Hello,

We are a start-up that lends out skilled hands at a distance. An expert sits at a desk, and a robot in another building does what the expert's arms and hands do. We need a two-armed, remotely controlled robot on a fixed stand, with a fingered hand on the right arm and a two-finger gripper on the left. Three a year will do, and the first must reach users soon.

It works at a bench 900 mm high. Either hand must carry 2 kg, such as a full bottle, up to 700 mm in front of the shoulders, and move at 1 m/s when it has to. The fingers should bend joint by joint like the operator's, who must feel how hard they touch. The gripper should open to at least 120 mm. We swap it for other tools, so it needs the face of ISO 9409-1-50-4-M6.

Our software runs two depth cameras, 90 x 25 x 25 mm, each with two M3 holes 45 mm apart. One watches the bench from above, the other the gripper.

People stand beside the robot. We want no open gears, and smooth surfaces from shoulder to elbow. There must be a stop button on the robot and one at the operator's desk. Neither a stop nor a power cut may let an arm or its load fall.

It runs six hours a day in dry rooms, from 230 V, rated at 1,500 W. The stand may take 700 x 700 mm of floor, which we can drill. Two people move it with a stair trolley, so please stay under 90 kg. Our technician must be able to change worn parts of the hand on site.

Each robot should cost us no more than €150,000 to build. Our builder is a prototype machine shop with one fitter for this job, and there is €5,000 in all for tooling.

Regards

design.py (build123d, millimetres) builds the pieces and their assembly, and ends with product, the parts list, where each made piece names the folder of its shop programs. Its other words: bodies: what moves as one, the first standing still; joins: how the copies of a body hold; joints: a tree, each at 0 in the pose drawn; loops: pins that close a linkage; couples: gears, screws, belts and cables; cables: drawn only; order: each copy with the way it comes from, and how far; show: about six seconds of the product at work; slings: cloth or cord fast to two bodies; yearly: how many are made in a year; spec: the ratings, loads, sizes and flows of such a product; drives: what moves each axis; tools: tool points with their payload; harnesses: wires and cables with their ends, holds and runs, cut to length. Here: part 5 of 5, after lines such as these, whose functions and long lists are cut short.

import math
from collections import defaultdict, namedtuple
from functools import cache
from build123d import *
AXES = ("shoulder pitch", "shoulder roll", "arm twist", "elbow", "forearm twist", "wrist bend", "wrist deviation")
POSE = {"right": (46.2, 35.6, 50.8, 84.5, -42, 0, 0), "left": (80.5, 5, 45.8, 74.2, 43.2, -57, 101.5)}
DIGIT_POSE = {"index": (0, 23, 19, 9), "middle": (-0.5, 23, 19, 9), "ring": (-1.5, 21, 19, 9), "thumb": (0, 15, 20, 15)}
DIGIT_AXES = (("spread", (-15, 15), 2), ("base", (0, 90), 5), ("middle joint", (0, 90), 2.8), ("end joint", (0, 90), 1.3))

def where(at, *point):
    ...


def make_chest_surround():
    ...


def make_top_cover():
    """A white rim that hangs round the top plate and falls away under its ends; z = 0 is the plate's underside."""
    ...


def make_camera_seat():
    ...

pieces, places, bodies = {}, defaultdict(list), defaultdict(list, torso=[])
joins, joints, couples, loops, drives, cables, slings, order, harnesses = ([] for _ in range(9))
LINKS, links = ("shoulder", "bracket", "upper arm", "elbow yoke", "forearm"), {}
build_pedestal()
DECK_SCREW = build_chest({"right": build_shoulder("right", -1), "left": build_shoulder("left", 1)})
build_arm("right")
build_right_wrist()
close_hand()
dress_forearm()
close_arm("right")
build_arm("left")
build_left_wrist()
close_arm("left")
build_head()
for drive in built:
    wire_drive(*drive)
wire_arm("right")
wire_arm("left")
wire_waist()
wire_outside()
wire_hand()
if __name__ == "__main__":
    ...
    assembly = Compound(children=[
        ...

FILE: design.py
        *[at * make_top_cover() for at in places["Top cover"]],  # Top cover
        *[at * make_camera_seat() for at in places["Camera seat"]],  # Camera seat
        *[at * make_chest_surround() for at in places["Chest surround"]],  # Chest surround
    ])


def arm_to(side, *angles):
    return {f"{side} {axis}": round(angle - posed, 1) for axis, angle, posed in zip(AXES, angles, POSE[side])}


def digits_to(pose):
    return {f"{digit} {axis}": angle - posed for digit in pose for (axis, *_), angle, posed in zip(DIGIT_AXES, pose[digit], DIGIT_POSE[digit])}


OPEN_HAND = {"index": (8, 5, 5, 5), "middle": (0, 5, 5, 5), "ring": (-8, 5, 5, 5), "thumb": (-8, 0, 5, 5)}
GRASP = {"index": (0, 36, 45, 25), "middle": (-0.5, 42, 52, 30), "ring": (-1.5, 42, 52, 30), "thumb": (0, 8, 25, 30)}

show = [
    {"move": {**arm_to("right", 40, 32, 22, 66, -30, -15, 0), **digits_to(OPEN_HAND), **arm_to("left", 72, 14, 28, 70, 30, -35, 65), "grip": 38}, "seconds": 1.1},
    {"move": {**arm_to("right", 28, 15, 5, 45, -12, -10, 15), **arm_to("left", 35, 20, 5, 42, 0, 10, -5)}, "seconds": 1.2},
    {"move": {**digits_to(GRASP), "grip": 0}, "seconds": 0.8},
    {"move": {**arm_to("right", 45, 30, 15, 85, 50, 20, -10), **arm_to("left", 60, 35, 15, 85, -30, -20, 20)}, "seconds": 1.2},
    {"move": arm_to("right", 30, 25, 5, 48, -20, -10, 12), "seconds": 0.9},
    {"move": {**digits_to(DIGIT_POSE), **arm_to("left", *POSE["left"])}, "seconds": 0.9},
    {"move": arm_to("right", *POSE["right"]), "seconds": 1},
]

product = {
    "name": "Two-arm avatar robot with a wire-driven hand",
    "yearly": 3,
    "pieces": pieces, "bodies": bodies, "joins": joins, "joints": joints, "couples": couples, "loops": loops, "drives": drives,
    "cables": cables, "slings": slings, "harnesses": harnesses, "order": order, "show": show,
    "tools": [{"on": "Palm frame-1", "at": where(links["right"][6], 120, 0, -45), "payload_kg": 2},
              {"on": "Gripper base-1", "at": where(links["left"][6], 0, 0, -290), "payload_kg": 2}],
    "spec": {"grams": 77000, "volts": 230, "watts": 1500},
}
